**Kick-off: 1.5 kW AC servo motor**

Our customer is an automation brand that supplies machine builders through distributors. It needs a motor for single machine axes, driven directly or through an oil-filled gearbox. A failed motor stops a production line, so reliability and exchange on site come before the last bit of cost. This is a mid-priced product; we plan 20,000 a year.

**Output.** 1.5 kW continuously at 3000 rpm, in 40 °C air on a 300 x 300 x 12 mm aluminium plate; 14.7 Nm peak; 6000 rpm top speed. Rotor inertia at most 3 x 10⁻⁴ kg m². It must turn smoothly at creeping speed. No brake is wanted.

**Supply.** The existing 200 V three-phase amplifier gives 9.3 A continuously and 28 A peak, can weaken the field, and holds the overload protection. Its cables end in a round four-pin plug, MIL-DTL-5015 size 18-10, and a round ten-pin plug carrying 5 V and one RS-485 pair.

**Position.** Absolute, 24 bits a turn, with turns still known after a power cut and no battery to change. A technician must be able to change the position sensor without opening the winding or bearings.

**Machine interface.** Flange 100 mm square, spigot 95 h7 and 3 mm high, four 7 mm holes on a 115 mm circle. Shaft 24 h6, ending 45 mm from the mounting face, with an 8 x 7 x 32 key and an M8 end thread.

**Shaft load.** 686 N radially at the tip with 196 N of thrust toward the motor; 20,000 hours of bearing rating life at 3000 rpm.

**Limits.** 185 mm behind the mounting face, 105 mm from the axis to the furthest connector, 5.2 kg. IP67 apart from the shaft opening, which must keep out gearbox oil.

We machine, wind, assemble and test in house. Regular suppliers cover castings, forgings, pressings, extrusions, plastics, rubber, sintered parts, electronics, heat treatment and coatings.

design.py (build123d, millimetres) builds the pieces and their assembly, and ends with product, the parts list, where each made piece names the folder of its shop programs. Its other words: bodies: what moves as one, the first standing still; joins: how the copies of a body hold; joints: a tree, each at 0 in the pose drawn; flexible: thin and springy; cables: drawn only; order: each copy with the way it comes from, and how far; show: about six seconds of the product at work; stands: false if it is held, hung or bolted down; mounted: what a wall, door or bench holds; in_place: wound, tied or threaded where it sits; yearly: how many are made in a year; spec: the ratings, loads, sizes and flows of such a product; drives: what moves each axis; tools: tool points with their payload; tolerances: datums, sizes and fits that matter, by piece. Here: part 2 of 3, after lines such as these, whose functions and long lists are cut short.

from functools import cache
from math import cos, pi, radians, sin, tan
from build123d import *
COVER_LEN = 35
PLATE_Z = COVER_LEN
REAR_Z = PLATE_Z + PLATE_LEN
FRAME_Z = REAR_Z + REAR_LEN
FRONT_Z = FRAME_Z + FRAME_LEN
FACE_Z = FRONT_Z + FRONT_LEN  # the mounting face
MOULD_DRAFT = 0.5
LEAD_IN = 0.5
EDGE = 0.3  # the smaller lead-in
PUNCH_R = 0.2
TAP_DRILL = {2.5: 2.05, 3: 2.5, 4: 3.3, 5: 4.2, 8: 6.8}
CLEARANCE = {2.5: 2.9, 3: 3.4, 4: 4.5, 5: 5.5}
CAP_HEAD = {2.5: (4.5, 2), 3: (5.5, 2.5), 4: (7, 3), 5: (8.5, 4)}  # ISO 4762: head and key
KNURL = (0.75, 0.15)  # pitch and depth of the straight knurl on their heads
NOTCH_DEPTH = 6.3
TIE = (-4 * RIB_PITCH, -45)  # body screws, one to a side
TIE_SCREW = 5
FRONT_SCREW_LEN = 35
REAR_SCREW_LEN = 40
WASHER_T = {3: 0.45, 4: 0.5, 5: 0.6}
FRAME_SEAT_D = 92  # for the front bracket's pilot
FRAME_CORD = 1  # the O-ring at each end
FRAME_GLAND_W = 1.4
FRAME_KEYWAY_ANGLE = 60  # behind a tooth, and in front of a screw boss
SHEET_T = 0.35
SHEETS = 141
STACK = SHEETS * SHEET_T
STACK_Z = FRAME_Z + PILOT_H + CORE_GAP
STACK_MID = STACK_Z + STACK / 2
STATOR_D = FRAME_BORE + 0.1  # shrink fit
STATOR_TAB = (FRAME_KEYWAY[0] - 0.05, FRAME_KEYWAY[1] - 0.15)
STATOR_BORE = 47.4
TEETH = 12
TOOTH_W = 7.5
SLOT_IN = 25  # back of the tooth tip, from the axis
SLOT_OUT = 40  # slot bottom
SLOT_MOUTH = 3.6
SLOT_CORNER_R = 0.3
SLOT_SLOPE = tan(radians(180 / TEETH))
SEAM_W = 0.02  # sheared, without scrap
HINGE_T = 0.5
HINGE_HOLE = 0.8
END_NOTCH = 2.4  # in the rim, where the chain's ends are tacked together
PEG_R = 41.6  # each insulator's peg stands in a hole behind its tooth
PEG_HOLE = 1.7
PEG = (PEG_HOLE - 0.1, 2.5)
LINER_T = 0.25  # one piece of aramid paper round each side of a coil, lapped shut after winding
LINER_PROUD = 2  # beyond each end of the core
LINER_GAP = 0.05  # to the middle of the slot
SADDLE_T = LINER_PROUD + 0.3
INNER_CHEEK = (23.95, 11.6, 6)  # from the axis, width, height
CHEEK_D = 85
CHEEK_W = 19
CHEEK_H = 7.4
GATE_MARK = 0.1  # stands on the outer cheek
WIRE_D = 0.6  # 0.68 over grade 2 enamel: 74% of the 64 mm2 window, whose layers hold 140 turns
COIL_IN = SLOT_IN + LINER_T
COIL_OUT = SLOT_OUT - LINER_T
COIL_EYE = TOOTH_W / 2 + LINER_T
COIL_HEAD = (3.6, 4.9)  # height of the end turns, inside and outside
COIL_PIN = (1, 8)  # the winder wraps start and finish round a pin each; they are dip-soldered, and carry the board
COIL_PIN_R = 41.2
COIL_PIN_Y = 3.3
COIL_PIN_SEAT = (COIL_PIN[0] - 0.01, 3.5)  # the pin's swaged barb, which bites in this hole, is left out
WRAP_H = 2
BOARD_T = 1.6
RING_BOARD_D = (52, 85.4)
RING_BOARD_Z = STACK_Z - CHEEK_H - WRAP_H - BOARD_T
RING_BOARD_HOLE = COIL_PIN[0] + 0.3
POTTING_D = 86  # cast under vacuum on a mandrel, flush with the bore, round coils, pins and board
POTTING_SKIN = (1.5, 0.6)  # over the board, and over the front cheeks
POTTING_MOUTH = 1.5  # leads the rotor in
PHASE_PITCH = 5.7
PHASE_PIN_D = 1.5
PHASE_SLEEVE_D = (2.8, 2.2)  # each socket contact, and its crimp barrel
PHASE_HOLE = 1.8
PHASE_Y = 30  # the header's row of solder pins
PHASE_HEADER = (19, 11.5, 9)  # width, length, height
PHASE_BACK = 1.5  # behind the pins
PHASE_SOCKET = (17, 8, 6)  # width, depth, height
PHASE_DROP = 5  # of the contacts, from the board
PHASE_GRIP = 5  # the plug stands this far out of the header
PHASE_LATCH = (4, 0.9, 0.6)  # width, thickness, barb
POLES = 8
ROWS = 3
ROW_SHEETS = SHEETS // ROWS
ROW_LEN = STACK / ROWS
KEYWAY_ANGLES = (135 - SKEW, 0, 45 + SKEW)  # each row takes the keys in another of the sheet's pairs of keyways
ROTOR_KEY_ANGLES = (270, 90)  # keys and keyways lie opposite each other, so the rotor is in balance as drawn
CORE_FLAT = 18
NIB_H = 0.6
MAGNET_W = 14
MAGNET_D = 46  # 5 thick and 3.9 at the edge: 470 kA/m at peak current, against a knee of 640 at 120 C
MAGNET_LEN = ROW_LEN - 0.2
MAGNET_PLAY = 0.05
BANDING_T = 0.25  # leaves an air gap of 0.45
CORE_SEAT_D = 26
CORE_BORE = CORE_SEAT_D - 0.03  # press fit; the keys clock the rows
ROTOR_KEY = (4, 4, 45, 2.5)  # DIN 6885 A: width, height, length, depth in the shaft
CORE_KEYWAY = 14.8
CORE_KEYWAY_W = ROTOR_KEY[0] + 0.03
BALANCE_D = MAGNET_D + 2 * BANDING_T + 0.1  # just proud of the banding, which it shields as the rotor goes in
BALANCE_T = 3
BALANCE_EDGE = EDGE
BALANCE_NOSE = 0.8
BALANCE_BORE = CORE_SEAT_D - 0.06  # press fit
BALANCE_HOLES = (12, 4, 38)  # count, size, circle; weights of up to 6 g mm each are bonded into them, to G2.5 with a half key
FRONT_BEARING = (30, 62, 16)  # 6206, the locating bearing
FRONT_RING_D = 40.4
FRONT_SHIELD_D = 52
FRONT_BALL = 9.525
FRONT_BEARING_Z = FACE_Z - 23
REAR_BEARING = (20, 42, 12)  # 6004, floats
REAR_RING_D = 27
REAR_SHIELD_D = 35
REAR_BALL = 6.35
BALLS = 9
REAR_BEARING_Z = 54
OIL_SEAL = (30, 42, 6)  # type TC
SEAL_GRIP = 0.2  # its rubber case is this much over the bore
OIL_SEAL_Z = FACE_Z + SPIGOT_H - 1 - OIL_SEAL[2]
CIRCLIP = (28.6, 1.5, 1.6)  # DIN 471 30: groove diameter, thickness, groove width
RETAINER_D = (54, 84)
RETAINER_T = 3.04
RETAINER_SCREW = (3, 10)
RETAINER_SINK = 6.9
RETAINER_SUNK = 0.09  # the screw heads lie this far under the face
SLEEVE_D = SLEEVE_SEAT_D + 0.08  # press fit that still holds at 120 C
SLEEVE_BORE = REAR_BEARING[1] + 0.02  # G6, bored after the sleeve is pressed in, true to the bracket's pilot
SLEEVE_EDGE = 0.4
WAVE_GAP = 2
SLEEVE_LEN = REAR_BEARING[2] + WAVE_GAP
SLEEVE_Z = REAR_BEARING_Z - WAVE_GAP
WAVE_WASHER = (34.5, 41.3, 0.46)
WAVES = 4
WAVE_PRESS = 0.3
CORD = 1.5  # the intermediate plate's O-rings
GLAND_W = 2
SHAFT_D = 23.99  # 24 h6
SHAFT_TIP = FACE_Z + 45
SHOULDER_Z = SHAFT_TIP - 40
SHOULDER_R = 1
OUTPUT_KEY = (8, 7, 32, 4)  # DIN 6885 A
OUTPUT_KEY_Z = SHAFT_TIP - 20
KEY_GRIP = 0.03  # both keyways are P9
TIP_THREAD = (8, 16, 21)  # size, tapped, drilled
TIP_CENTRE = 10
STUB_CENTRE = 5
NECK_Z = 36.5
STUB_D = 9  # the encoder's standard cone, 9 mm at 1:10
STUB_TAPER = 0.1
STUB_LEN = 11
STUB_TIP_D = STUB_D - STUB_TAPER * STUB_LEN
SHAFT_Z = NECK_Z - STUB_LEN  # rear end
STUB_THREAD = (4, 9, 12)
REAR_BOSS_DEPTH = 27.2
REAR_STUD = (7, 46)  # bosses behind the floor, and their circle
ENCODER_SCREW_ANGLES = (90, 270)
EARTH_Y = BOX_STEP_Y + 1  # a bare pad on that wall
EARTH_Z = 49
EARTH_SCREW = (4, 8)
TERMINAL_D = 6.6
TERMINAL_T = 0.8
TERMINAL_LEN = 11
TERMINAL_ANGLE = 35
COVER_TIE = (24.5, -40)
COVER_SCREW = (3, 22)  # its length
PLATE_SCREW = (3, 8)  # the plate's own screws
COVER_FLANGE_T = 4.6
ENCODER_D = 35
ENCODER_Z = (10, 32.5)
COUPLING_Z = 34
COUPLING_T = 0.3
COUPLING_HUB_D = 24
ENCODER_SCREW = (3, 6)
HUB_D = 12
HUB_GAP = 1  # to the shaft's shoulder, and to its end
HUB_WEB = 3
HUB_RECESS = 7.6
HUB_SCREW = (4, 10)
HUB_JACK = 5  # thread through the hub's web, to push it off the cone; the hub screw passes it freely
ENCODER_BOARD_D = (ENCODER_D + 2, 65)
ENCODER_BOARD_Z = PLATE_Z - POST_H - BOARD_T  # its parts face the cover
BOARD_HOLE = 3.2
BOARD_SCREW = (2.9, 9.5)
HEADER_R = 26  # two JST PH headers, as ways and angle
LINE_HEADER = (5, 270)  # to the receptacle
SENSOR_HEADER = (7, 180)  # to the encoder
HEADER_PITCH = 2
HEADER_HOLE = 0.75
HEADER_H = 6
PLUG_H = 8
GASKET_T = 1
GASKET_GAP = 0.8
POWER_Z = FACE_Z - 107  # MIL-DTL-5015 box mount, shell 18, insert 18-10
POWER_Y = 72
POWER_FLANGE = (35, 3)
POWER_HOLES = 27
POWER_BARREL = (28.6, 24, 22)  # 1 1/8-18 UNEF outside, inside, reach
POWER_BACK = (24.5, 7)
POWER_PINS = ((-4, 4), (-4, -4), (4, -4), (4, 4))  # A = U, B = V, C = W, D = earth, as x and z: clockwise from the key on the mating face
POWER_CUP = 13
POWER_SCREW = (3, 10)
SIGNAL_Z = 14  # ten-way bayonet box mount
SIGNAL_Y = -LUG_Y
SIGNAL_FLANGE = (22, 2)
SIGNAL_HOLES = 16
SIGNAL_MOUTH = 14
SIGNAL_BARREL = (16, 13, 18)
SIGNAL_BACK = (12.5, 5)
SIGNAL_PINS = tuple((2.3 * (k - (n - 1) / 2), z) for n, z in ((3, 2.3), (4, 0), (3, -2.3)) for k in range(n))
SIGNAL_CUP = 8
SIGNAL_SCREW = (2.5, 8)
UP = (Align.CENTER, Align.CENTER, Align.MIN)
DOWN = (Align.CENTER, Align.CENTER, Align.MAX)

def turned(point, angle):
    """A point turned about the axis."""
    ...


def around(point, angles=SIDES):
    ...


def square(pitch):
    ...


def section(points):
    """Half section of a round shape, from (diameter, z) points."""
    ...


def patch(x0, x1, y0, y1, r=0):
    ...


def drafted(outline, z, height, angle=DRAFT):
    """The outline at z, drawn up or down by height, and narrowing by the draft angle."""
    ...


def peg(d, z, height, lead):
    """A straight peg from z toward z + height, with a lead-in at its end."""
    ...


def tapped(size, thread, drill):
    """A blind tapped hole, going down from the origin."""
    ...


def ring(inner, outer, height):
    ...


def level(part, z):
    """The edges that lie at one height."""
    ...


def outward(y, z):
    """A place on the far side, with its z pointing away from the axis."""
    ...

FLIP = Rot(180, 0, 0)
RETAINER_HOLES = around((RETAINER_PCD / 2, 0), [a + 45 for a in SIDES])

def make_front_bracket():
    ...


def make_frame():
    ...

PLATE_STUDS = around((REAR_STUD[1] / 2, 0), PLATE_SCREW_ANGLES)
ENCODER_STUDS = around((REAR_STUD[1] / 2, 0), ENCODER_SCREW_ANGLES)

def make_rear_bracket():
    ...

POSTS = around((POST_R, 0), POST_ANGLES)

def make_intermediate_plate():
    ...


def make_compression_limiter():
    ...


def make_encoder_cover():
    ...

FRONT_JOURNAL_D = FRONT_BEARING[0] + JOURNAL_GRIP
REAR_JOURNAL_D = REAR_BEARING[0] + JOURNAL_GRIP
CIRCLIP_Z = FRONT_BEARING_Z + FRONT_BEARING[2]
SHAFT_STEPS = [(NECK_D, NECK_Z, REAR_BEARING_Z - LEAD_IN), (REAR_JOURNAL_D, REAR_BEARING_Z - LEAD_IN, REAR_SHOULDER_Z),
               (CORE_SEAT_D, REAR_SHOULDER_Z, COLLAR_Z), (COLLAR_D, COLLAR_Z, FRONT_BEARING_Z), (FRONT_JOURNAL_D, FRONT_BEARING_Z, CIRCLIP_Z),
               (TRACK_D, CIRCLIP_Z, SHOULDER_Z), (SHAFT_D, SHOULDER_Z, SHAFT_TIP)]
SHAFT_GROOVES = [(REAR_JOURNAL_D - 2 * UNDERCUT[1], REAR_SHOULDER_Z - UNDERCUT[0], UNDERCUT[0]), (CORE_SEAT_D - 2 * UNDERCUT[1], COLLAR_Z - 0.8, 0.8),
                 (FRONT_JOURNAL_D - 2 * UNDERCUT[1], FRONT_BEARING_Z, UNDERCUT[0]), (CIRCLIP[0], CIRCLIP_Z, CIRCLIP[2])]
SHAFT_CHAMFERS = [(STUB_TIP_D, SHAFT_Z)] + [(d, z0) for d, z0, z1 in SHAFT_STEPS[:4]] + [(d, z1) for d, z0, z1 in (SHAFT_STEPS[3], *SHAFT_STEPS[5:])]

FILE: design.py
def make_shaft():
    with BuildPart() as shaft:
        with BuildSketch(Plane.XZ) as half:
            with BuildLine():
                Polyline((0, 0), (STUB_TIP_D / 2, 0), (STUB_D / 2, STUB_LEN), *((d / 2, z - SHAFT_Z) for d, *ends in SHAFT_STEPS for z in ends), (0, SHAFT_TIP - SHAFT_Z), close=True)
            make_face()
            chamfer([half.vertices().sort_by_distance((d / 2, z - SHAFT_Z, 0))[0] for d, z in SHAFT_CHAMFERS], LEAD_IN)
            fillet(half.vertices().sort_by_distance((SHAFT_D / 2, SHOULDER_Z - SHAFT_Z, 0))[0], SHOULDER_R)
            for d, z, width in SHAFT_GROOVES:
                add(patch(d / 2, d / 2 + 1, z - SHAFT_Z, z - SHAFT_Z + width), mode=Mode.SUBTRACT)
        revolve(axis=Axis.Z)
        for (width, _, length, depth), d, z, angle in ((OUTPUT_KEY, SHAFT_D, OUTPUT_KEY_Z, 90), *((ROTOR_KEY, CORE_SEAT_D, STACK_MID, a) for a in ROTOR_KEY_ANGLES)):
            way = turned((1, 0), angle)
            with BuildSketch(Plane(origin=(*turned((d / 2 - depth, 0), angle), z - SHAFT_Z), x_dir=(0, 0, 1), z_dir=(*way, 0))):
                SlotOverall(length - KEY_GRIP, width - KEY_GRIP)
            extrude(amount=depth, mode=Mode.SUBTRACT)
        with Locations((0, 0, SHAFT_TIP - SHAFT_Z)):
            add(tapped(*TIP_THREAD), mode=Mode.SUBTRACT)
            CounterSinkHole(TAP_DRILL[TIP_THREAD[0]] / 2, TIP_CENTRE / 2, 3, 60)
        with Locations(FLIP):
            add(tapped(*STUB_THREAD), mode=Mode.SUBTRACT)
            CounterSinkHole(TAP_DRILL[STUB_THREAD[0]] / 2, STUB_CENTRE / 2, 2, 60)
    return shaft.part


def parallel_key(width, height, length, depth):
    with BuildPart() as key:
        with BuildSketch(Plane.YZ):
            SlotOverall(length - 0.1, width, rotation=90)
        extrude(amount=height)
        chamfer(key.faces().filter_by(Axis.X).edges(), 0.25)
    return key.part


def make_output_key():
    return parallel_key(*OUTPUT_KEY)


def make_rotor_key():
    return parallel_key(*ROTOR_KEY)


# ================================================================ stator
TOOTH_ANGLES = [360 / TEETH * k for k in range(TEETH)]
SEAM_ANGLES = [a + 180 / TEETH for a in TOOTH_ANGLES]  # the chain's two ends meet at the last
HINGE_R = STATOR_D / 2 - HINGE_T - HINGE_HOLE / 2
COIL_ENDS = [(COIL_PIN_R, -COIL_PIN_Y), (COIL_PIN_R, COIL_PIN_Y)]  # start and finish
INDEX_PIN = (COIL_PIN_R, 0)  # a third pin, on the first tooth only, clocks the board
COIL_PINS = [at for end in COIL_ENDS for at in around(end, TOOTH_ANGLES)] + [INDEX_PIN]
COIL_PIN_Z = STACK_Z - CHEEK_H + COIL_PIN_SEAT[1] - COIL_PIN[1]
PHASE_PINS = [(k * PHASE_PITCH, PHASE_Y) for k in (-1, 0, 1)]  # U, V, W


def slot_outline():
    """The slot between the first two teeth, running on into the bore."""
    half = 180 / TEETH
    mouth = SLOT_IN * SLOT_SLOPE - SLOT_MOUTH / 2 / cos(radians(half))
    near = [turned((STATOR_BORE / 2 - 1, -SLOT_MOUTH / 2), half), (SLOT_IN, mouth), (SLOT_IN, TOOTH_W / 2), (SLOT_OUT, TOOTH_W / 2)]
    return near + [(SLOT_OUT, SLOT_OUT * SLOT_SLOPE)] + [turned((x, -y), 2 * half) for x, y in near[::-1]]


@cache
def stator_section():
    with BuildSketch() as slot:
        Polygon(*slot_outline(), align=None)
        fillet(slot.vertices(), SLOT_CORNER_R)
    with BuildSketch() as sheet:
        Circle(STATOR_D / 2)
        add(patch(SLOT_OUT, STATOR_TAB[1], -STATOR_TAB[0] / 2, STATOR_TAB[0] / 2, PUNCH_R), rotation=FRAME_KEYWAY_ANGLE)
        Circle(STATOR_BORE / 2, mode=Mode.SUBTRACT)
        with PolarLocations(0, TEETH):
            add(slot.sketch, mode=Mode.SUBTRACT)
    return sheet.sketch


def make_stator_lamination():
    with BuildPart() as sheet:
        with BuildSketch():
            add(stator_section())
            with PolarLocations(PEG_R, TEETH):
                Circle(PEG_HOLE / 2, mode=Mode.SUBTRACT)
            with Locations(around((HINGE_R, 0), SEAM_ANGLES[:-1])):
                Circle(HINGE_HOLE / 2, mode=Mode.SUBTRACT)
            with Locations(turned((STATOR_D / 2, 0), SEAM_ANGLES[-1])):
                Circle(END_NOTCH / 2, mode=Mode.SUBTRACT)
            with Locations([Rot(0, 0, a) for a in SEAM_ANGLES]):
                add(patch(SLOT_OUT, HINGE_R, -SEAM_W / 2, SEAM_W / 2), mode=Mode.SUBTRACT)
        extrude(amount=SHEET_T, dir=(0, 0, 1))
    return sheet.part


def slot_side(x, inset):
    """The middle of the slot at x, less the liner's gap and an inset."""
    return x * SLOT_SLOPE - (LINER_GAP + inset) / cos(radians(180 / TEETH))


def half_slot(inset):
    """The half of a slot beside the first tooth."""
    x0, x1, y0 = SLOT_IN + inset, SLOT_OUT - inset, TOOTH_W / 2 + inset
    return (x0, y0), (x1, y0), (x1, slot_side(x1, inset)), (x0, slot_side(x0, inset))


def make_slot_liner():
    """Origin on the axis in the middle of the core; its lap is left out."""
    with BuildPart() as liner:
        with BuildSketch() as tube:
            Polygon(*half_slot(0), align=None)
            fillet(tube.vertices(), SLOT_CORNER_R + 0.1)
            Polygon(*half_slot(LINER_T), align=None, mode=Mode.SUBTRACT)
        extrude(amount=STACK / 2 + LINER_PROUD, both=True)
    return liner.part


def cheeks(more=0):
    """Outlines and heights of an insulator's inner and outer cheek."""
    near, width, height = INNER_CHEEK
    with BuildSketch() as outer:
        Circle(CHEEK_D / 2 + more)
        add(patch(SLOT_OUT, CHEEK_D, -CHEEK_W / 2, CHEEK_W / 2), mode=Mode.INTERSECT)
    return (patch(near, SLOT_IN, -width / 2, width / 2), height), (outer.sketch, CHEEK_H)


def make_tooth_insulator():
    """The end cap of the tooth along x; origin on the axis in the core's end face."""
    with BuildPart() as insulator:
        add(drafted(patch(SLOT_IN - 0.5, SLOT_OUT + 0.5, -TOOTH_W / 2, TOOTH_W / 2), 0, SADDLE_T, MOULD_DRAFT))
        fillet(level(insulator.part, SADDLE_T).filter_by(Axis.X), 0.6)
        for outline, height in cheeks():
            add(drafted(outline, 0, height, MOULD_DRAFT))
        with Locations((PEG_R, 0)):
            add(peg(PEG[0], 0, -PEG[1], EDGE))
        with Locations([(x, y, CHEEK_H) for x, y in (*COIL_ENDS, INDEX_PIN)]):
            Cylinder(COIL_PIN_SEAT[0] / 2, COIL_PIN_SEAT[1], align=DOWN, mode=Mode.SUBTRACT)
    return insulator.part


def make_coil_pin():
    with BuildPart() as post:
        Cylinder(COIL_PIN[0] / 2, COIL_PIN[1], align=UP)
        chamfer(post.edges().filter_by(GeomType.CIRCLE), EDGE)
    return post.part


@cache
def coil_body():
    """The turns as one body, with both ends led over the cheek and wrapped."""
    cheek = -STACK / 2 - CHEEK_H
    with BuildPart() as body:
        for x, head in zip((COIL_IN, COIL_OUT), COIL_HEAD):
            with BuildSketch(Plane.YZ.offset(x)):
                RectangleRounded(2 * slot_side(x, LINER_T), STACK + 2 * (SADDLE_T + head), head + 0.5)
        loft()
        for x, y in COIL_ENDS:
            with BuildLine() as lead:
                FilletPolyline((COIL_OUT - 1, y, cheek + 1), (COIL_OUT - 1, y, cheek - 1), (x, y, cheek - 1), radius=WIRE_D)
            with BuildSketch(Plane(lead.line @ 0, z_dir=lead.line % 0)):
                Circle(WIRE_D / 2)
            sweep(path=lead.line)
            with Locations((x, y, cheek)):
                Cylinder(COIL_PIN[0] / 2 + WIRE_D, WRAP_H, align=DOWN)
    return body.part


def make_coil():
    """The winding of one tooth; origin on the axis in the middle of the core."""
    with BuildPart() as coil:
        add(coil_body())
        with BuildSketch(Plane.YZ):
            RectangleRounded(2 * COIL_EYE, STACK + 2 * SADDLE_T, 2 * LINER_T)
        extrude(amount=SLOT_OUT, mode=Mode.SUBTRACT)
        with Locations([(x, y, -STACK / 2) for x, y in COIL_ENDS]):
            Cylinder(COIL_PIN[0] / 2, CHEEK_H + WRAP_H, align=DOWN, mode=Mode.SUBTRACT)
    return coil.part


def make_potting():
    """Epoxy round the coil ends and the board, and in the slots' mouths; origin in the middle of the core."""
    # what soaks into the coils and between the liners is left out
    board = RING_BOARD_Z - STACK_MID
    low, high = board - POTTING_SKIN[0], STACK / 2 + CHEEK_H + POTTING_SKIN[1]
    with BuildPart() as tooth:
        add(coil_body())
        for outline, height in (*cheeks(GATE_MARK), (patch(SLOT_IN, SLOT_OUT, -TOOTH_W / 2, TOOTH_W / 2), SADDLE_T)):
            extrude(outline, STACK / 2 + height, both=True)
    with BuildPart() as resin:
        revolve(section([(STATOR_BORE, low), (POTTING_D - 2 * LEAD_IN, low), (POTTING_D, low + LEAD_IN), (POTTING_D, high - LEAD_IN), (POTTING_D - 2 * LEAD_IN, high),
                         (STATOR_BORE + 2 * POTTING_MOUTH, high), (STATOR_BORE, high - POTTING_MOUTH)]), Axis.Z)
        extrude(stator_section(), STACK / 2, both=True, mode=Mode.SUBTRACT)
        with BuildSketch():
            RegularPolygon(SLOT_OUT, TEETH, major_radius=False, rotation=180 / TEETH)
            RegularPolygon(SLOT_IN, TEETH, major_radius=False, rotation=180 / TEETH, mode=Mode.SUBTRACT)
        extrude(amount=STACK / 2 + LINER_PROUD, both=True, mode=Mode.SUBTRACT)
        with PolarLocations(0, TEETH):
            add(tooth.part, mode=Mode.SUBTRACT)
        with Locations((0, 0, board)):
            add(ring(*RING_BOARD_D, BOARD_T), mode=Mode.SUBTRACT)
        with Locations([(x, y, COIL_PIN_Z - STACK_MID) for x, y in COIL_PINS]):
            Cylinder(COIL_PIN[0] / 2, COIL_PIN[1], align=UP, mode=Mode.SUBTRACT)
        with Locations([(x, y, board) for x, y in PHASE_PINS]):
            Cylinder(PHASE_PIN_D / 2, BOARD_T + 1, align=UP, mode=Mode.SUBTRACT)
        with Locations((0, PHASE_Y - PHASE_BACK + PHASE_HEADER[1] / 2, board)):
            Box(*PHASE_HEADER, align=DOWN, mode=Mode.SUBTRACT)
    return resin.part


def make_connection_board():
    with BuildPart() as board:
        with BuildSketch():
            Circle(RING_BOARD_D[1] / 2)
            Circle(RING_BOARD_D[0] / 2, mode=Mode.SUBTRACT)
            with Locations(COIL_PINS):
                Circle(RING_BOARD_HOLE / 2, mode=Mode.SUBTRACT)
            with Locations(PHASE_PINS):
                Circle(PHASE_HOLE / 2, mode=Mode.SUBTRACT)
        extrude(amount=BOARD_T)
    return board.part


# both halves of the phase connector have their origin on the board, at the middle pin
PHASE_FACE = PHASE_HEADER[1] - PHASE_BACK
PHASE_CATCH = PHASE_FACE - 3


def phase_socket(play=0):
    """The socket's outline, with one corner cut off as a key."""
    width, _, height = PHASE_SOCKET
    with BuildSketch(Plane.XZ.offset(-PHASE_FACE)) as outline:
        with Locations((0, -PHASE_DROP)):
            Rectangle(width - 2 * play, height - 2 * play)
        chamfer(outline.vertices().sort_by_distance((width, 0, 0))[0], 1.5)
    return outline.sketch


def make_phase_pin():
    with BuildPart() as post:
        with BuildLine() as bent:
            FilletPolyline((0, 0, BOARD_T + 1), (0, 0, -PHASE_DROP), (0, PHASE_FACE - 2, -PHASE_DROP), radius=PHASE_PIN_D)
        with BuildSketch(Plane.XY.offset(BOARD_T + 1)):
            Circle(PHASE_PIN_D / 2)
        sweep(path=bent.line)
    return post.part


def phase_sleeve(bore):
    """A socket contact along y, with a bore of that depth."""
    (d, barrel), nose, end = PHASE_SLEEVE_D, PHASE_FACE - PHASE_SOCKET[1] + 0.2, PHASE_FACE + PHASE_GRIP
    with BuildPart() as sleeve:
        with BuildSketch(Plane.XY.offset(-PHASE_DROP)):
            Polygon((0, nose), (barrel / 2, nose), (barrel / 2, nose + 1), (d / 2, nose + 1), (d / 2, PHASE_FACE), (barrel / 2, PHASE_FACE), (barrel / 2, end), (0, end), align=None)
            if bore:
                add(patch(0, PHASE_PIN_D / 2, nose, nose + bore), mode=Mode.SUBTRACT)
        revolve(axis=Axis((0, 0, -PHASE_DROP), (0, 1, 0)))
    return sleeve.part


def make_phase_contact():
    return phase_sleeve(PHASE_SOCKET[1] - 1.5)


def make_phase_header():
    (width, _, height), (latch, _, barb) = PHASE_HEADER, PHASE_LATCH
    with BuildPart() as header:
        extrude(patch(-width / 2, width / 2, -PHASE_BACK, PHASE_FACE), -height)
        extrude(phase_socket(), PHASE_SOCKET[1], mode=Mode.SUBTRACT)
        with Locations([(x, 0) for x, _ in PHASE_PINS]):
            add(make_phase_pin(), mode=Mode.SUBTRACT)
        with BuildSketch(Plane.YZ):  # the catch, with a ramp toward the plug
            Polygon((PHASE_CATCH, -height), (PHASE_CATCH, -height - barb), (PHASE_CATCH + 0.5, -height - barb), (PHASE_CATCH + 2, -height), align=None)
        extrude(amount=latch / 2, both=True)
    return header.part


def make_phase_plug():
    (width, depth, height), (latch, arm, barb), end = PHASE_SOCKET, PHASE_LATCH, PHASE_FACE + PHASE_GRIP
    wall, hook = -PHASE_HEADER[2] - 0.05, PHASE_CATCH - 0.05
    with BuildPart() as plug:
        extrude(phase_socket(0.05), depth - 0.2)
        with Locations((0, PHASE_FACE + PHASE_GRIP / 2, -PHASE_DROP)):
            Box(width + 1, PHASE_GRIP, height + 0.4)
        with BuildSketch(Plane.YZ):  # the latch arm
            Polygon((end, -PHASE_DROP), (end - 1.2, -PHASE_DROP), (end - 1.2, wall - barb), (hook, wall - barb), (hook, wall), (hook - 0.5, wall),
                    (hook - 2, wall - barb), (hook - 2, wall - barb - arm), (end, wall - barb - arm), align=None)
        extrude(amount=latch / 2, both=True)
        with Locations([(x, 0) for x, _ in PHASE_PINS]):
            add(phase_sleeve(0), mode=Mode.SUBTRACT)
    return plug.part


# ================================================================ rotor
POLE_ANGLES = [360 / POLES * k for k in range(POLES)]
ROW_ANGLES = [ROTOR_KEY_ANGLES[0] - a for a in KEYWAY_ANGLES]
CORE_KEYWAYS = [a + half for a in KEYWAY_ANGLES for half in (0, 180)]
BALANCE_SPOTS = around((BALANCE_HOLES[2] / 2, 0), range(0, 360, 360 // BALANCE_HOLES[0]))


def rotor_outline():
    """Eight flats for the magnets, with a nib at each corner."""
    half = MAGNET_W / 2 + MAGNET_PLAY
    pole = [(CORE_FLAT + NIB_H, -half), (CORE_FLAT, -half), (CORE_FLAT, half), (CORE_FLAT + NIB_H, half)]
    return [turned(p, a) for a in POLE_ANGLES for p in pole]


def core_keyway():
    half = CORE_KEYWAY_W / 2
    return [(CORE_SEAT_D / 2 - 2, -half), (CORE_KEYWAY, -half), (CORE_KEYWAY, half), (CORE_SEAT_D / 2 - 2, half)]

def make_rotor_lamination():
    with BuildPart() as sheet:
        with BuildSketch() as outline:
            Polygon(*rotor_outline(), align=None)
            fillet(outline.vertices(), PUNCH_R)
            Circle(CORE_BORE / 2, mode=Mode.SUBTRACT)
            with Locations([Rot(0, 0, a) for a in CORE_KEYWAYS]):
                add(patch(CORE_SEAT_D / 2 - 2, CORE_KEYWAY, -CORE_KEYWAY_W / 2, CORE_KEYWAY_W / 2, PUNCH_R), mode=Mode.SUBTRACT)
        extrude(amount=SHEET_T)
    return sheet.part


def make_magnet():
    with BuildPart() as magnet:
        with BuildSketch() as loaf:
            Circle(MAGNET_D / 2)
            add(patch(CORE_FLAT, MAGNET_D, -MAGNET_W / 2, MAGNET_W / 2), mode=Mode.INTERSECT)
            chamfer(loaf.vertices().group_by(Axis.X)[0], 0.2)
        extrude(amount=MAGNET_LEN / 2, both=True)
    return magnet.part


def make_magnet_banding():
    return ring(MAGNET_D, MAGNET_D + 2 * BANDING_T, STACK)


def make_balance_ring():
    with BuildPart() as part:
        add(ring(BALANCE_BORE, BALANCE_D, BALANCE_T))
        chamfer(part.edges().filter_by(GeomType.CIRCLE).group_by(SortBy.RADIUS)[-1], BALANCE_NOSE)
        chamfer(part.edges().filter_by(GeomType.CIRCLE).group_by(SortBy.RADIUS)[0], BALANCE_EDGE)
        with Locations(BALANCE_SPOTS):
            Cylinder(BALANCE_HOLES[1] / 2, BALANCE_T, align=UP, mode=Mode.SUBTRACT)
    return part.part


# ================================================================ bearings and seals
def inner_ring(bearing, ring_d, ball):
    """The inner ring with its balls and their cage."""
    bore, outside, width = bearing
    pitch = (bore + outside) / 2
    with BuildPart() as part:
        add(ring(bore, ring_d, width))
        chamfer(part.edges().filter_by(GeomType.CIRCLE).group_by(SortBy.RADIUS)[0], 0.6)
        with Locations((0, 0, width / 2)):
            Torus(pitch / 2, ball / 2 - 0.2, mode=Mode.SUBTRACT)
            add(Pos(0, 0, -0.5) * ring(pitch - ball / 3, pitch + ball / 3, 1))
            with PolarLocations(pitch / 2, BALLS, 20):
                Sphere(ball / 2, rotation=(0, 90, 0))
    return part.part


def outer_ring(bearing, ring_d, shield_d, ball):
    """The outer ring with both seals."""
    bore, outside, width = bearing
    lip = [(shield_d, 0), (shield_d, 0.3), (ring_d + 0.1, 0.3), (ring_d + 0.1, 1.3), (shield_d, 1.3)]
    with BuildPart() as part:
        revolve(section([(outside, 0), *lip, *((d, width - z) for d, z in lip[::-1]), (outside, width)]), Axis.Z)
        chamfer(part.edges().filter_by(GeomType.CIRCLE).group_by(SortBy.RADIUS)[-1], 0.6)
        with Locations((0, 0, width / 2)):
            Torus((bore + outside) / 4, ball / 2 + 0.01, mode=Mode.SUBTRACT)
    return part.part


def make_front_bearing_inner():
    return inner_ring(FRONT_BEARING, FRONT_RING_D, FRONT_BALL)


def make_front_bearing_outer():
    return outer_ring(FRONT_BEARING, FRONT_RING_D, FRONT_SHIELD_D, FRONT_BALL)


def make_rear_bearing_inner():
    return inner_ring(REAR_BEARING, REAR_RING_D, REAR_BALL)


def make_rear_bearing_outer():
    return outer_ring(REAR_BEARING, REAR_RING_D, REAR_SHIELD_D, REAR_BALL)


def make_bearing_retainer():
    """Origin in the face that bears on the outer ring."""
    with BuildPart() as plate:
        add(ring(*RETAINER_D, RETAINER_T))
        with Locations([(x, y, RETAINER_T) for x, y in RETAINER_HOLES]):
            CounterSinkHole(CLEARANCE[RETAINER_SCREW[0]] / 2, RETAINER_SINK / 2, RETAINER_T, 90)
    return plate.part


def make_bearing_sleeve():
    with BuildPart() as sleeve:
        add(ring(SLEEVE_BORE, SLEEVE_D, SLEEVE_LEN))
        chamfer(sleeve.edges().filter_by(GeomType.CIRCLE), SLEEVE_EDGE)
    return sleeve.part


def make_circlip():
    groove, thickness, _ = CIRCLIP
    with BuildPart() as clip:
        with BuildSketch():
            with Locations((-0.7, 0)):
                Circle(groove / 2 + 2.8)
            add(patch(groove / 2 - 2, groove / 2 + 4.5, -5, 5, 1.5))
            Circle(groove / 2, mode=Mode.SUBTRACT)
            add(patch(0, groove, -0.8, 0.8), mode=Mode.SUBTRACT)
            with Locations([(groove / 2 + 2.3, y) for y in (-2.9, 2.9)]):
                Circle(1, mode=Mode.SUBTRACT)
        extrude(amount=thickness)
    return clip.part


def make_wave_washer():
    """Drawn a little taller than its gap, since it presses; its free height is WAVE_FREE."""
    inner, outer, thickness = WAVE_WASHER
    swing, steps = (WAVE_GAP + WAVE_PRESS - thickness) / 2, 12 * WAVES
    rims = [Edge.make_spline([Vector(*turned((d / 2, 0), 360 * k / steps), WAVE_GAP / 2 + dz + swing * cos(radians(360 * WAVES * k / steps))) for k in range(steps)], periodic=True, parameters=list(range(steps + 1)))
            for d, dz in ((inner, -thickness / 2), (outer, -thickness / 2), (outer, thickness / 2), (inner, thickness / 2))]
    with BuildPart() as washer:
        add(Solid(Shell([Face.make_surface_from_curves(a, b) for a, b in zip(rims, rims[1:] + rims[:1])])).fix())
    return washer.part


def make_oil_seal():
    """Its open side and sealing lip face outward, toward the gearbox's oil; the dust lip faces the bearing."""
    bore, outside, width = OIL_SEAL
    with BuildPart() as seal:
        revolve(section([(outside - 0.8, 0), (outside + SEAL_GRIP, 0.6), (outside + SEAL_GRIP, width), (outside - 3, width), (outside - 3, 1.6), (bore + 4.5, 1.6), (bore + 4.5, width - 0.4),
                         (bore + 1, width - 0.4), (bore - 0.5, width - 1.2), (bore + 1.6, width - 2.6), (bore + 1.6, 1.4), (bore - 0.2, 0.2), (bore + 1, 0)]), Axis.Z)
    return seal.part


def o_ring(bore, cord):
    with BuildPart() as part:
        Torus((bore + cord) / 2, cord / 2)
    return part.part


FRAME_O_RING = 90  # under the pilots' size, so that it grips them while the frame goes on
PLATE_O_RING = 76.5


def make_frame_o_ring():
    """As it lies stretched on its pilot."""
    return o_ring(FRAME_SEAT_D, FRAME_CORD)


def make_plate_o_ring():
    return o_ring(PLATE_O_RING, CORD)


# ================================================================ encoder: its three parts have their origin in the motor's
HUB_NOSE = ENCODER_Z[0] + 2
HUB_SEAT = SHAFT_Z - HUB_GAP - HUB_WEB  # the screw bears here


def hub_outline(play=0):
    d, collar, (low, high) = HUB_D + 2 * play, HUB_D + 4 + 2 * play, (HUB_SEAT - play, ENCODER_Z[1] - 2 + play)
    return [(HUB_RECESS, HUB_NOSE - play), (d, HUB_NOSE - play), (d, low), (collar, low), (collar, high), (d, high)]


def make_encoder_body():
    (end, top), leaf, play = ENCODER_Z, COUPLING_Z - COUPLING_T, 0.05
    with BuildPart() as body:
        revolve(section([(HUB_RECESS, end), (ENCODER_D - 2, end), (ENCODER_D, end + 1), (ENCODER_D, top), (COUPLING_HUB_D, top), (COUPLING_HUB_D, leaf),
                         (HUB_D + 2 * play, leaf), *hub_outline(play)[::-1]]), Axis.Z)
    return body.part


def make_encoder_rotor():
    mouth, floor, hole = NECK_Z - HUB_GAP, SHAFT_Z - HUB_GAP, HUB_JACK
    cone = [(STUB_D - STUB_TAPER * (NECK_Z - z), z) for z in (mouth, floor)]
    with BuildPart() as hub:
        revolve(section([*hub_outline(), (HUB_D, mouth), *cone, (hole, floor), (hole, HUB_SEAT), (HUB_RECESS, HUB_SEAT)]), Axis.Z)
    return hub.part


def make_encoder_coupling():
    """A leaf that is stiff in torsion and gives along the axis."""
    ear, rim = REAR_STUD[0], ENCODER_D / 2 - 2.5
    with BuildPart() as leaf:
        with BuildSketch(Plane.XY.offset(COUPLING_Z)):
            Circle(ENCODER_D / 2)
            SlotCenterToCenter(REAR_STUD[1], ear, rotation=ENCODER_SCREW_ANGLES[0])
            Circle(rim, mode=Mode.SUBTRACT)
            Circle(COUPLING_HUB_D / 2)
            Rectangle(2 * rim + 1, ear, rotation=ENCODER_SCREW_ANGLES[0] - 90)
            Circle(HUB_D / 2 + 1, mode=Mode.SUBTRACT)
            with Locations(ENCODER_STUDS):
                Circle(CLEARANCE[ENCODER_SCREW[0]] / 2, mode=Mode.SUBTRACT)
        extrude(amount=-COUPLING_T)
    return leaf.part


def header_pins(ways, angle):
    return [turned((HEADER_R, HEADER_PITCH * (k - (ways - 1) / 2)), angle) for k in range(ways)]


LINE_PINS, SENSOR_PINS = header_pins(*LINE_HEADER), header_pins(*SENSOR_HEADER)


def make_encoder_board():
    """The bare board, parts side up; it is fitted turned over about x."""
    with BuildPart() as board:
        with BuildSketch():
            Circle(ENCODER_BOARD_D[1] / 2)
            Circle(ENCODER_BOARD_D[0] / 2, mode=Mode.SUBTRACT)
            with Locations([(x, -y) for x, y in POSTS]):
                Circle(BOARD_HOLE / 2, mode=Mode.SUBTRACT)
            with Locations([(x, -y) for x, y in LINE_PINS + SENSOR_PINS]):
                Circle(HEADER_HOLE / 2, mode=Mode.SUBTRACT)
        extrude(amount=BOARD_T)
    return board.part


def ph_header(ways):
    """Shrouded header with a keyway in one wall; origin on the board, in the middle of its pins."""
    half = HEADER_PITCH * (ways - 1) / 2
    with BuildPart() as header:
        extrude(patch(-half - 1.95, half + 1.95, -2.8, 1.7), HEADER_H)
        with BuildSketch(Plane.XY.offset(1.5)):
            add(patch(-half - 1.45, half + 1.45, -2.3, 1.2))
            add(patch(-half + 0.5, half - 0.5, 0, 2))
        extrude(amount=HEADER_H, mode=Mode.SUBTRACT)
        with Locations((0, 0, -BOARD_T - 0.9)):
            with GridLocations(HEADER_PITCH, 0, ways, 1):
                Cylinder(0.25, HEADER_H + BOARD_T, align=UP)
    return header.part


def ph_plug(ways):
    half = HEADER_PITCH * (ways - 1) / 2
    with BuildPart() as plug:
        with BuildSketch(Plane.XY.offset(1.5)):
            add(patch(-half - 1.45, half + 1.45, -2.3, 1.2))
            add(patch(-half + 0.6, half - 0.6, 0, 1.7))
        extrude(amount=HEADER_H - 1.5)
        with BuildSketch(Plane.XY.offset(HEADER_H)):
            add(patch(-half - 1.9, half + 1.9, -2.3, 1.7))
        extrude(amount=PLUG_H - HEADER_H)
        with GridLocations(HEADER_PITCH, 0, ways, 1):
            Cylinder(0.25, HEADER_H, align=UP, mode=Mode.SUBTRACT)
    return plug.part


def make_encoder_header():
    return ph_header(LINE_HEADER[0])


def make_encoder_plug():
    return ph_plug(LINE_HEADER[0])


def make_sensor_header():
    return ph_header(SENSOR_HEADER[0])


def make_sensor_plug():
    return ph_plug(SENSOR_HEADER[0])


# ================================================================ receptacles: origin in the back of the flange, z toward the cable
def flange_outline(width, pitch, screw, bore):
    with BuildSketch() as outline:
        RectangleRounded(width, width, (width - pitch) / 2)
        Circle(bore / 2, mode=Mode.SUBTRACT)
        with Locations(square(pitch)):
            Circle(screw / 2 + 0.15, mode=Mode.SUBTRACT)
    return outline.sketch


def insert_bead(back):
    """Keeps the insert in its shell."""
    return Pos(0, 0, -2.5) * ring(back[0] - 3.5, back[0] - 2, 1.5)


def shell(flange, pitch, screw, barrel, back, grooves):
    (outside, inside, reach), bore = barrel, back[0] - 3
    with BuildPart() as part:
        extrude(flange_outline(flange[0], pitch, screw, inside), flange[1])
        revolve(section([(bore, -back[1]), (back[0] - 0.6, -back[1]), (back[0], -back[1] + 0.3), (back[0], 0), (outside, 0), (outside, reach - 0.8), (outside - 1.6, reach), (inside, reach), (inside, 7), (bore, 7)]), Axis.Z)
        for z, width in grooves:
            with Locations((0, 0, z)):
                add(ring(outside - 1.6, outside + 1, width), mode=Mode.SUBTRACT)
        add(insert_bead(back), mode=Mode.SUBTRACT)
        with Locations((0, -inside / 2, 7)):  # polarising key
            Box(1.8, 1.8, reach - 9, align=UP)
    return part.part


def insert(back, pins, d):
    with BuildPart() as part:
        with BuildSketch(Plane.XY.offset(-back[1])):
            Circle(back[0] / 2 - 1.5)
            with Locations([(x, -z) for x, z in pins]):
                Circle(d / 2, mode=Mode.SUBTRACT)
        extrude(amount=back[1] + 7)
        add(insert_bead(back))
    return part.part


def contact(d, back, cup, tip):
    with BuildPart() as part:
        revolve(section([(0, -cup), (1.5 * d, -cup), (1.5 * d, -back), (d, -back), (d, tip - d / 2), (d / 2, tip), (0, tip)]), Axis.Z)
    return part.part


def make_power_shell():
    return shell(POWER_FLANGE, POWER_HOLES, POWER_SCREW[0], POWER_BARREL, POWER_BACK, [(POWER_FLANGE[1], 2)])


def make_power_insert():
    return insert(POWER_BACK, POWER_PINS, 2.4)


def make_power_pin():
    return contact(2.4, POWER_BACK[1], POWER_CUP, POWER_BARREL[2] - 3)


def make_power_gasket():
    with BuildPart() as gasket:
        extrude(flange_outline(POWER_FLANGE[0], POWER_HOLES, POWER_SCREW[0], POWER_BARREL[0]), GASKET_T / 2, both=True)
    return gasket.part


def make_signal_shell():
    return shell(SIGNAL_FLANGE, SIGNAL_HOLES, SIGNAL_SCREW[0], SIGNAL_BARREL, SIGNAL_BACK, [(10, 2.5)])


def make_signal_insert():
    return insert(SIGNAL_BACK, SIGNAL_PINS, 0.9)


def make_signal_pin():
    return contact(0.9, SIGNAL_BACK[1], SIGNAL_CUP, SIGNAL_BARREL[2] - 4)


def make_signal_gasket():
    with BuildPart() as gasket:
        extrude(flange_outline(SIGNAL_FLANGE[0], SIGNAL_HOLES, SIGNAL_SCREW[0], SIGNAL_MOUTH), GASKET_T / 2, both=True)
    return gasket.part


def make_earth_terminal():
    """Crimped ring terminal for M4, its barrel along x."""
    with BuildPart() as terminal:
        with BuildSketch():
            Circle(TERMINAL_D / 2)
            add(patch(0, TERMINAL_LEN - 2, -1.6, 1.6))
            Circle(2.15, mode=Mode.SUBTRACT)
        extrude(amount=TERMINAL_T)
        with BuildSketch(Plane.YZ.offset(TERMINAL_LEN)):
            with Locations((0, 1.8)):
                Circle(1.7)
        extrude(amount=-5)
    return terminal.part


# ================================================================ screws and washers
def cap_screw(size, length):
    head, key = CAP_HEAD[size]
    with BuildPart() as screw:
        revolve(section([(0, -length), (0.76 * size, -length), (size, -length + 0.12 * size), (size, 0), (head, 0), (head, 0.9 * size), (head - 0.16 * size, size), (0, size)]), Axis.Z)
        with BuildSketch(Plane.XY.offset(size)):
            RegularPolygon(key / 2, 6, major_radius=False)
        extrude(amount=-0.55 * size, mode=Mode.SUBTRACT)
        with BuildSketch(Plane.XY.offset(0.15 * size)):  # knurl
            with PolarLocations(head / 2, round(pi * head / KNURL[0])):
                RegularPolygon(KNURL[1], 4)
        extrude(amount=size, mode=Mode.SUBTRACT)
    return screw.part


def make_front_screw():
    return cap_screw(TIE_SCREW, FRONT_SCREW_LEN)


def make_rear_screw():
    return cap_screw(TIE_SCREW, REAR_SCREW_LEN)


def make_cover_screw():
    return cap_screw(*COVER_SCREW)


def make_hub_screw():
    return cap_screw(*HUB_SCREW)


def make_plate_screw():
    return cap_screw(*PLATE_SCREW)


def make_encoder_screw():
    return cap_screw(*ENCODER_SCREW)


def make_earth_screw():
    return cap_screw(*EARTH_SCREW)


def make_power_screw():
    return cap_screw(*POWER_SCREW)


def make_signal_screw():
    return cap_screw(*SIGNAL_SCREW)


def make_retainer_screw():
    size, length = RETAINER_SCREW
    with BuildPart() as screw:
        revolve(section([(0, -length), (0.8 * size, -length), (size, 0.3 - length), (size, -0.62 * size), (2.24 * size, 0), (0, 0)]), Axis.Z)
        with BuildSketch():
            RegularPolygon(1, 6, major_radius=False)
        extrude(amount=-1.3, mode=Mode.SUBTRACT)
    return screw.part


def make_board_screw():
    size, length = BOARD_SCREW
    with BuildPart() as screw:
        revolve(section([(0, -length), (0.6, -length), (size, 2.3 - length), (size, 0), (5.5, 0), (5.5, 1.4), (3.6, 2.4), (0, 2.4)]), Axis.Z)
        with BuildSketch(Plane.XY.offset(2.4)):
            Rectangle(3, 0.6)
            Rectangle(0.6, 3)
        extrude(amount=-1.3, mode=Mode.SUBTRACT)
    return screw.part


def make_rear_washer():
    return ring(TIE_SCREW + 0.1, CAP_HEAD[TIE_SCREW][0] + 0.2, WASHER_T[TIE_SCREW])


def make_lock_washer():
    return ring(HUB_SCREW[0] + 0.1, CAP_HEAD[HUB_SCREW[0]][0] + 0.2, WASHER_T[HUB_SCREW[0]])


def make_cover_washer():
    return ring(COVER_SCREW[0] + 0.1, CAP_HEAD[COVER_SCREW[0]][0] + 0.1, WASHER_T[COVER_SCREW[0]])


# ================================================================ assembly
POWER = outward(POWER_Y + GASKET_GAP, POWER_Z)
SIGNAL = outward(SIGNAL_Y + GASKET_GAP, SIGNAL_Z)
EARTH = outward(EARTH_Y, EARTH_Z)
LINE, SENSOR = (Rot(0, 0, angle - 270) * Location((0, -HEADER_R, ENCODER_BOARD_Z), (180, 0, 0)) for _, angle in (LINE_HEADER, SENSOR_HEADER))

if __name__ == "__main__":
    front_bracket, frame, rear_bracket = make_front_bracket(), make_frame(), make_rear_bracket()
    intermediate_plate, encoder_cover, shaft = make_intermediate_plate(), make_encoder_cover(), make_shaft()
    stator_lamination, tooth_insulator, coil = make_stator_lamination(), make_tooth_insulator(), make_coil()
    slot_liner, coil_pin, potting, connection_board = make_slot_liner(), make_coil_pin(), make_potting(), make_connection_board()
    phase_header, phase_pin, phase_plug, phase_contact = make_phase_header(), make_phase_pin(), make_phase_plug(), make_phase_contact()
    rotor_lamination, magnet, magnet_banding, balance_ring = make_rotor_lamination(), make_magnet(), make_magnet_banding(), make_balance_ring()
    output_key, rotor_key, circlip = make_output_key(), make_rotor_key(), make_circlip()
    front_bearing_inner, front_bearing_outer = make_front_bearing_inner(), make_front_bearing_outer()
    rear_bearing_inner, rear_bearing_outer = make_rear_bearing_inner(), make_rear_bearing_outer()
    bearing_retainer, bearing_sleeve, wave_washer, oil_seal = make_bearing_retainer(), make_bearing_sleeve(), make_wave_washer(), make_oil_seal()
    frame_o_ring, plate_o_ring, compression_limiter = make_frame_o_ring(), make_plate_o_ring(), make_compression_limiter()
    encoder_body, encoder_rotor, encoder_coupling = make_encoder_body(), make_encoder_rotor(), make_encoder_coupling()
    encoder_board, encoder_header, encoder_plug = make_encoder_board(), make_encoder_header(), make_encoder_plug()
    sensor_header, sensor_plug, plate_screw, encoder_screw = make_sensor_header(), make_sensor_plug(), make_plate_screw(), make_encoder_screw()
    power_shell, power_insert, power_pin, power_gasket = make_power_shell(), make_power_insert(), make_power_pin(), make_power_gasket()
    signal_shell, signal_insert, signal_pin, signal_gasket = make_signal_shell(), make_signal_insert(), make_signal_pin(), make_signal_gasket()
    earth_terminal, earth_screw, hub_screw = make_earth_terminal(), make_earth_screw(), make_hub_screw()
    front_screw, rear_screw, cover_screw = make_front_screw(), make_rear_screw(), make_cover_screw()
    power_screw, signal_screw, retainer_screw, board_screw = make_power_screw(), make_signal_screw(), make_retainer_screw(), make_board_screw()
    rear_washer, cover_washer, lock_washer = make_rear_washer(), make_cover_washer(), make_lock_washer()

    assembly = Compound(children=[
        Location((0, 0, FACE_Z)) * front_bracket,  # Front bracket-1
        Location((0, 0, FRAME_Z)) * frame,  # Frame-1
        Location((0, 0, FRAME_Z)) * rear_bracket,  # Rear bracket-1
        Location((0, 0, PLATE_Z)) * intermediate_plate,  # Intermediate plate-1
        Location((0, 0, 0)) * encoder_cover,  # Encoder cover-1
        Location((0, 0, SHAFT_Z)) * shaft,  # Shaft-1
        Location((0, SHAFT_D / 2 - OUTPUT_KEY[3], OUTPUT_KEY_Z), (0, 0, 90)) * output_key,  # Output key-1
        *[Location((0, 0, STACK_Z + k * SHEET_T)) * stator_lamination for k in range(SHEETS)],  # Stator lamination
        *[Location((0, 0, STACK_MID), (0, 0, a)) * side * slot_liner for side in (Pos(), FLIP) for a in TOOTH_ANGLES],  # Slot liner
        *[Rot(0, 0, a) * end * tooth_insulator for end in (Pos(0, 0, STACK_Z + STACK), Pos(0, 0, STACK_Z) * FLIP) for a in TOOTH_ANGLES],  # Tooth insulator
        *[Location((0, 0, STACK_MID), (0, 0, a)) * coil for a in TOOTH_ANGLES],  # Coil
        *[Location((x, y, COIL_PIN_Z)) * coil_pin for x, y in COIL_PINS],  # Coil pin
        Location((0, 0, RING_BOARD_Z)) * connection_board,  # Connection board-1
        Location((0, PHASE_Y, RING_BOARD_Z)) * phase_header,  # Phase header-1
        Location((0, PHASE_Y, RING_BOARD_Z)) * phase_plug,  # Phase plug-1
        *[Location((x, y, RING_BOARD_Z)) * phase_pin for x, y in PHASE_PINS],  # Phase pin
        *[Location((x, y, RING_BOARD_Z)) * phase_contact for x, y in PHASE_PINS],  # Phase contact
        Location((0, 0, STACK_MID)) * potting,  # Potting-1
        *[Location((0, 0, STACK_Z + k * SHEET_T), (0, 0, ROW_ANGLES[k // ROW_SHEETS])) * rotor_lamination for k in range(SHEETS)],  # Rotor lamination
        *[Location((0, 0, STACK_Z + (row + 0.5) * ROW_LEN), (0, 0, ROW_ANGLES[row] + a)) * magnet for row in range(ROWS) for a in POLE_ANGLES],  # Magnet
        Location((0, 0, STACK_Z)) * magnet_banding,  # Magnet banding-1
        Location((0, 0, STACK_Z + STACK)) * balance_ring,  # Balance ring-1
        Location((0, 0, STACK_Z - BALANCE_T)) * balance_ring,  # Balance ring-2
        *[Rot(0, 0, a) * Pos(CORE_SEAT_D / 2 - ROTOR_KEY[3], 0, STACK_MID) * rotor_key for a in ROTOR_KEY_ANGLES],  # Rotor key
        Location((0, 0, FRONT_BEARING_Z)) * front_bearing_inner,  # Front bearing inner-1
        Location((0, 0, FRONT_BEARING_Z)) * front_bearing_outer,  # Front bearing outer-1
        Location((0, 0, CIRCLIP_Z)) * circlip,  # Circlip-1
        Location((0, 0, FRONT_BEARING_Z), (180, 0, 0)) * bearing_retainer,  # Bearing retainer-1
        *[Location((x, y, FRONT_BEARING_Z - RETAINER_T + RETAINER_SUNK), (180, 0, 0)) * retainer_screw for x, y in RETAINER_HOLES],  # Retainer screw
        Location((0, 0, OIL_SEAL_Z)) * oil_seal,  # Oil seal-1
        Location((0, 0, REAR_BEARING_Z)) * rear_bearing_inner,  # Rear bearing inner-1
        Location((0, 0, REAR_BEARING_Z)) * rear_bearing_outer,  # Rear bearing outer-1
        Location((0, 0, SLEEVE_Z)) * bearing_sleeve,  # Bearing sleeve-1
        Location((0, 0, SLEEVE_Z)) * wave_washer,  # Wave washer-1
        Location((0, 0, FRONT_Z - FRAME_GLAND_W / 2)) * frame_o_ring,  # Frame O ring-1
        Location((0, 0, FRAME_Z + FRAME_GLAND_W / 2)) * frame_o_ring,  # Frame O ring-2
        Location((0, 0, REAR_Z + GLAND_W / 2)) * plate_o_ring,  # Plate O ring-1
        Location((0, 0, PLATE_Z - GLAND_W / 2)) * plate_o_ring,  # Plate O ring-2
        *[Location((x, y, FACE_Z - NOTCH_DEPTH)) * front_screw for x, y in around(TIE)],  # Front screw
        *[Location((x, y, FRAME_Z - REAR_BOSS_DEPTH), (180, 0, 0)) * rear_washer for x, y in around(TIE)],  # Rear washer
        *[Location((x, y, FRAME_Z - REAR_BOSS_DEPTH - WASHER_T[TIE_SCREW]), (180, 0, 0)) * rear_screw for x, y in around(TIE)],  # Rear screw
        *[Location((x, y, COVER_LEN - COVER_FLANGE_T), (180, 0, 0)) * cover_washer for x, y in around(COVER_TIE)],  # Cover washer
        *[Location((x, y, COVER_LEN - COVER_FLANGE_T - WASHER_T[COVER_SCREW[0]]), (180, 0, 0)) * cover_screw for x, y in around(COVER_TIE)],  # Cover screw
        *[Location((x, y, PLATE_Z)) * compression_limiter for x, y in around(COVER_TIE)],  # Compression limiter
        *[Location((x, y, PLATE_Z), (180, 0, 0)) * plate_screw for x, y in PLATE_STUDS],  # Plate screw
        Location((0, 0, 0)) * encoder_body,  # Encoder body-1
        Location((0, 0, 0)) * encoder_rotor,  # Encoder rotor-1
        Location((0, 0, 0)) * encoder_coupling,  # Encoder coupling-1
        *[Location((x, y, COUPLING_Z - COUPLING_T), (180, 0, 0)) * encoder_screw for x, y in ENCODER_STUDS],  # Encoder screw
        Location((0, 0, HUB_SEAT), (180, 0, 0)) * lock_washer,  # Lock washer-1
        Location((0, 0, HUB_SEAT - WASHER_T[HUB_SCREW[0]]), (180, 0, 0)) * hub_screw,  # Hub screw-1
        Location((0, 0, ENCODER_BOARD_Z + BOARD_T), (180, 0, 0)) * encoder_board,  # Encoder board-1
        *[Location((x, y, ENCODER_BOARD_Z), (180, 0, 0)) * board_screw for x, y in POSTS],  # Board screw
        LINE * encoder_header,  # Encoder header-1
        LINE * encoder_plug,  # Encoder plug-1
        SENSOR * sensor_header,  # Sensor header-1
        SENSOR * sensor_plug,  # Sensor plug-1
        POWER * power_shell,  # Power shell-1
        POWER * power_insert,  # Power insert-1
        *[POWER * Pos(x, -z) * power_pin for x, z in POWER_PINS],  # Power pin
        POWER * Pos(0, 0, -GASKET_GAP / 2) * power_gasket,  # Power gasket-1
        *[POWER * Pos(x, y, POWER_FLANGE[1]) * power_screw for x, y in square(POWER_HOLES)],  # Power screw
        SIGNAL * signal_shell,  # Signal shell-1
        SIGNAL * signal_insert,  # Signal insert-1
        *[SIGNAL * Pos(x, -z) * signal_pin for x, z in SIGNAL_PINS],  # Signal pin
        SIGNAL * Pos(0, 0, -GASKET_GAP / 2) * signal_gasket,  # Signal gasket-1
        *[SIGNAL * Pos(x, y, SIGNAL_FLANGE[1]) * signal_screw for x, y in square(SIGNAL_HOLES)],  # Signal screw
        EARTH * Rot(0, 0, -TERMINAL_ANGLE) * earth_terminal,  # Earth terminal-1
        EARTH * Pos(0, 0, TERMINAL_T) * lock_washer,  # Lock washer-2
        EARTH * Pos(0, 0, TERMINAL_T + WASHER_T[EARTH_SCREW[0]]) * earth_screw,  # Earth screw-1
    ])


# ================================================================ product
def copies(name, count, first=1):
    return [f"{name}-{k}" for k in range(first, first + count)]


def put(names, way, travel):
    return {"put": [names] if isinstance(names, str) else names, "from": list(way), "travel": travel}


def wire(d, colour, *through):
    return {"d": d, "finish": f"{colour} plastic", "through": [["stator", [round(v, 2) for v in at], [round(v, 3) for v in way]] for at, way in through]}


def skin(d, z):
    """A point on a piece, by diameter and height."""
    return [0, round(-d / 2, 3), round(z, 3)]


def limits(band, d, z):
    return {"at": skin(d, z), "size": list(band)}


ABOVE, BELOW, BEHIND = (0, 0, 1), (0, 0, -1), (0, 1, 0)
STATOR_SHEETS, ROTOR_SHEETS = copies("Stator lamination", SHEETS), copies("Rotor lamination", SHEETS)
INSULATORS, COILS, MAGNETS = copies("Tooth insulator", 2 * TEETH), copies("Coil", TEETH), copies("Magnet", ROWS * POLES)
LINERS, TERMINALS = copies("Slot liner", 2 * TEETH), copies("Coil pin", len(COIL_PINS))
ENCODER_PARTS = ["Encoder body-1", "Encoder rotor-1", "Encoder coupling-1"]
PHASE_POSTS, PHASE_CONTACTS = copies("Phase pin", len(PHASE_PINS)), copies("Phase contact", len(PHASE_PINS))
POWER_PARTS = ["Power shell-1", "Power insert-1", *copies("Power pin", len(POWER_PINS))]
SIGNAL_PARTS = ["Signal shell-1", "Signal insert-1", *copies("Signal pin", len(SIGNAL_PINS))]
POWER_RECEPTACLE = "power receptacle, sealed box mount, MIL-DTL-5015 size 18-10, 4 pins, 500 V 23 A, IP67"
SIGNAL_RECEPTACLE = "encoder receptacle, round box mount, 10 pins, 3 A, IP67"
ENCODER_NAME = f"built-in absolute encoder, 35 mm, 24 bits a turn, 16 bits of turns without a battery, BiSS-C, with a case wire, 5 V 0.15 A, 6000 rpm, 115 C, for a 9 mm 1:10 cone, with an M{HUB_JACK} jacking thread in its hub"
PHASE_HEADER_NAME = f"right-angle power header, 3 ways, {PHASE_PITCH} mm pitch, keyed, 600 V 23 A, 150 C"
PHASE_PLUG_NAME = f"latching wire-to-board plug with crimp contacts, 3 ways, {PHASE_PITCH} mm pitch, keyed, 600 V 23 A, 150 C"
FRONT_BEARING_NAME = "deep groove ball bearing 6206-2RZ, 30 x 62 x 16"
REAR_BEARING_NAME = "deep groove ball bearing 6004-2RZ, 20 x 42 x 12"
BLACK = "#17171a paint"
FRONT_JOURNAL = (FRONT_JOURNAL_D, FRONT_BEARING_Z + FRONT_BEARING[2] / 2 - SHAFT_Z)  # diameter and middle
REAR_JOURNAL = (REAR_JOURNAL_D, REAR_BEARING_Z + REAR_BEARING[2] / 2 - SHAFT_Z)

# Rails, all from the amplifier, which also holds the fuses, the overload trip, the dynamic brake and the safe torque-off:
#   U, V, W: 200 V, 9.3 A rated, 28 A peak. Power pins A to C, three 1.5 mm2 PTFE leads, phase plug and header, connection board, four coils a phase in parallel, star point on the board.
#   Earth: power pin D, a 1.5 mm2 lead, ring terminal under its own screw in the terminal box.
#   Encoder: 5 V, 0.25 A at most, and one RS-485 pair. Signal pins, five wires (5 V, 0 V, data +, data -, frame), plug and header; the board makes 3.3 V.
#     The encoder's own seven wires (5 V, 0 V, clock pair, data pair, case) plug into the board.
#     Frame ground runs on through the board to the encoder's case, and by its leaf coupling to the rear bracket's bare bosses.
# There is no brake, fan or stop button on the motor.
POWER_CUP_Y = POWER_Y + GASKET_GAP - POWER_CUP
SIGNAL_CUP_Y = SIGNAL_Y + GASKET_GAP - SIGNAL_CUP
PLUG_Z = ENCODER_BOARD_Z - PLUG_H
# The power leads, 60 to 80 mm long, lie twisted round the cups in the terminal box, where nothing turns; they let the receptacle 35 mm out.
POWER_WAYS = (((-12, 59.5, 50), (8, 61, 48), (12.5, 55.5, 56.5), (2.5, 51.5, 62)),
              ((-3.5, 56.5, 57), (2, 59, 52), (12.5, 52.5, 54), (5, 47, 61.5)),
              ((-3, 62.5, 68.5), (-10.5, 64, 63.5), (-11.5, 57, 57), (-1.5, 52.5, 54.5)),
              ((12, 48.5, 64), (-1.5, 49, 70.5), (-11.5, 45.5, 64.5), (-5, 46.5, 55)))
TERMINAL_WAY = Vector(1, 0, 0).rotate(Axis.Y, -TERMINAL_ANGLE)
POWER_STARTS = [((x, y + PHASE_FACE + PHASE_GRIP, RING_BOARD_Z - PHASE_DROP), BEHIND) for x, y in PHASE_PINS]
POWER_STARTS += [(Vector(0, EARTH_Y + 1.8, EARTH_Z) + TERMINAL_WAY * TERMINAL_LEN, TERMINAL_WAY)]


def laid(start, points, end):
    """A smooth run from start to end, which are a place and a heading each."""
    run = [Vector(at) for at in (start[0], *points, end[0])]
    return [start, *((b, ((b - a).normalized() + (c - b).normalized()).normalized()) for a, b, c in zip(run, run[1:], run[2:])), end]


power_leads = [wire(1.9, colour, *laid(start, points, ((x, POWER_CUP_Y, POWER_Z + z), BEHIND)))
               for colour, start, points, (x, z) in zip(("red", "white", "blue", "green"), POWER_STARTS, POWER_WAYS, POWER_PINS)]
# the wires to the receptacle lie in a service loop round the encoder, so that their plug can be reached with the cover off
line_leads = [wire(1, colour, ((*pad, PLUG_Z), BELOW), ((pad[0] + PLUG_Z - z, pad[1], z), (1, 0, 0)), ((HEADER_R + 2, 0, z), BEHIND),
                   ((cup[0] + 10, HEADER_R - 2, z + 2), (-1, 0.3, 0.2)), ((cup[0], SIGNAL_CUP_Y, SIGNAL_Z + cup[1]), BEHIND))
              for colour, pad, z, cup in zip(("red", "black", "blue", "white", "green"), LINE_PINS, (4, 5.2, 6.4, 7.6, 8.8), (SIGNAL_PINS[n - 1] for n in (4, 9, 1, 2, 10)))]
sensor_leads = [wire(0.8, colour, ((x, y, PLUG_Z), BELOW), ((x + 6, y, ENCODER_Z[0] - 5), (1, 0, 0)), ((x + 12, y, ENCODER_Z[0]), ABOVE))
                for colour, (x, y) in zip(("red", "black", "yellow", "brown", "blue", "white", "green"), SENSOR_PINS)]

product = {
    "name": "AC servo motor, 1.5 kW, 100 mm flange",
    "yearly": 20000,
    "pieces": {
        "Front bracket": {"folder": "front_bracket", "material": "aluminium A380", "finish": BLACK},
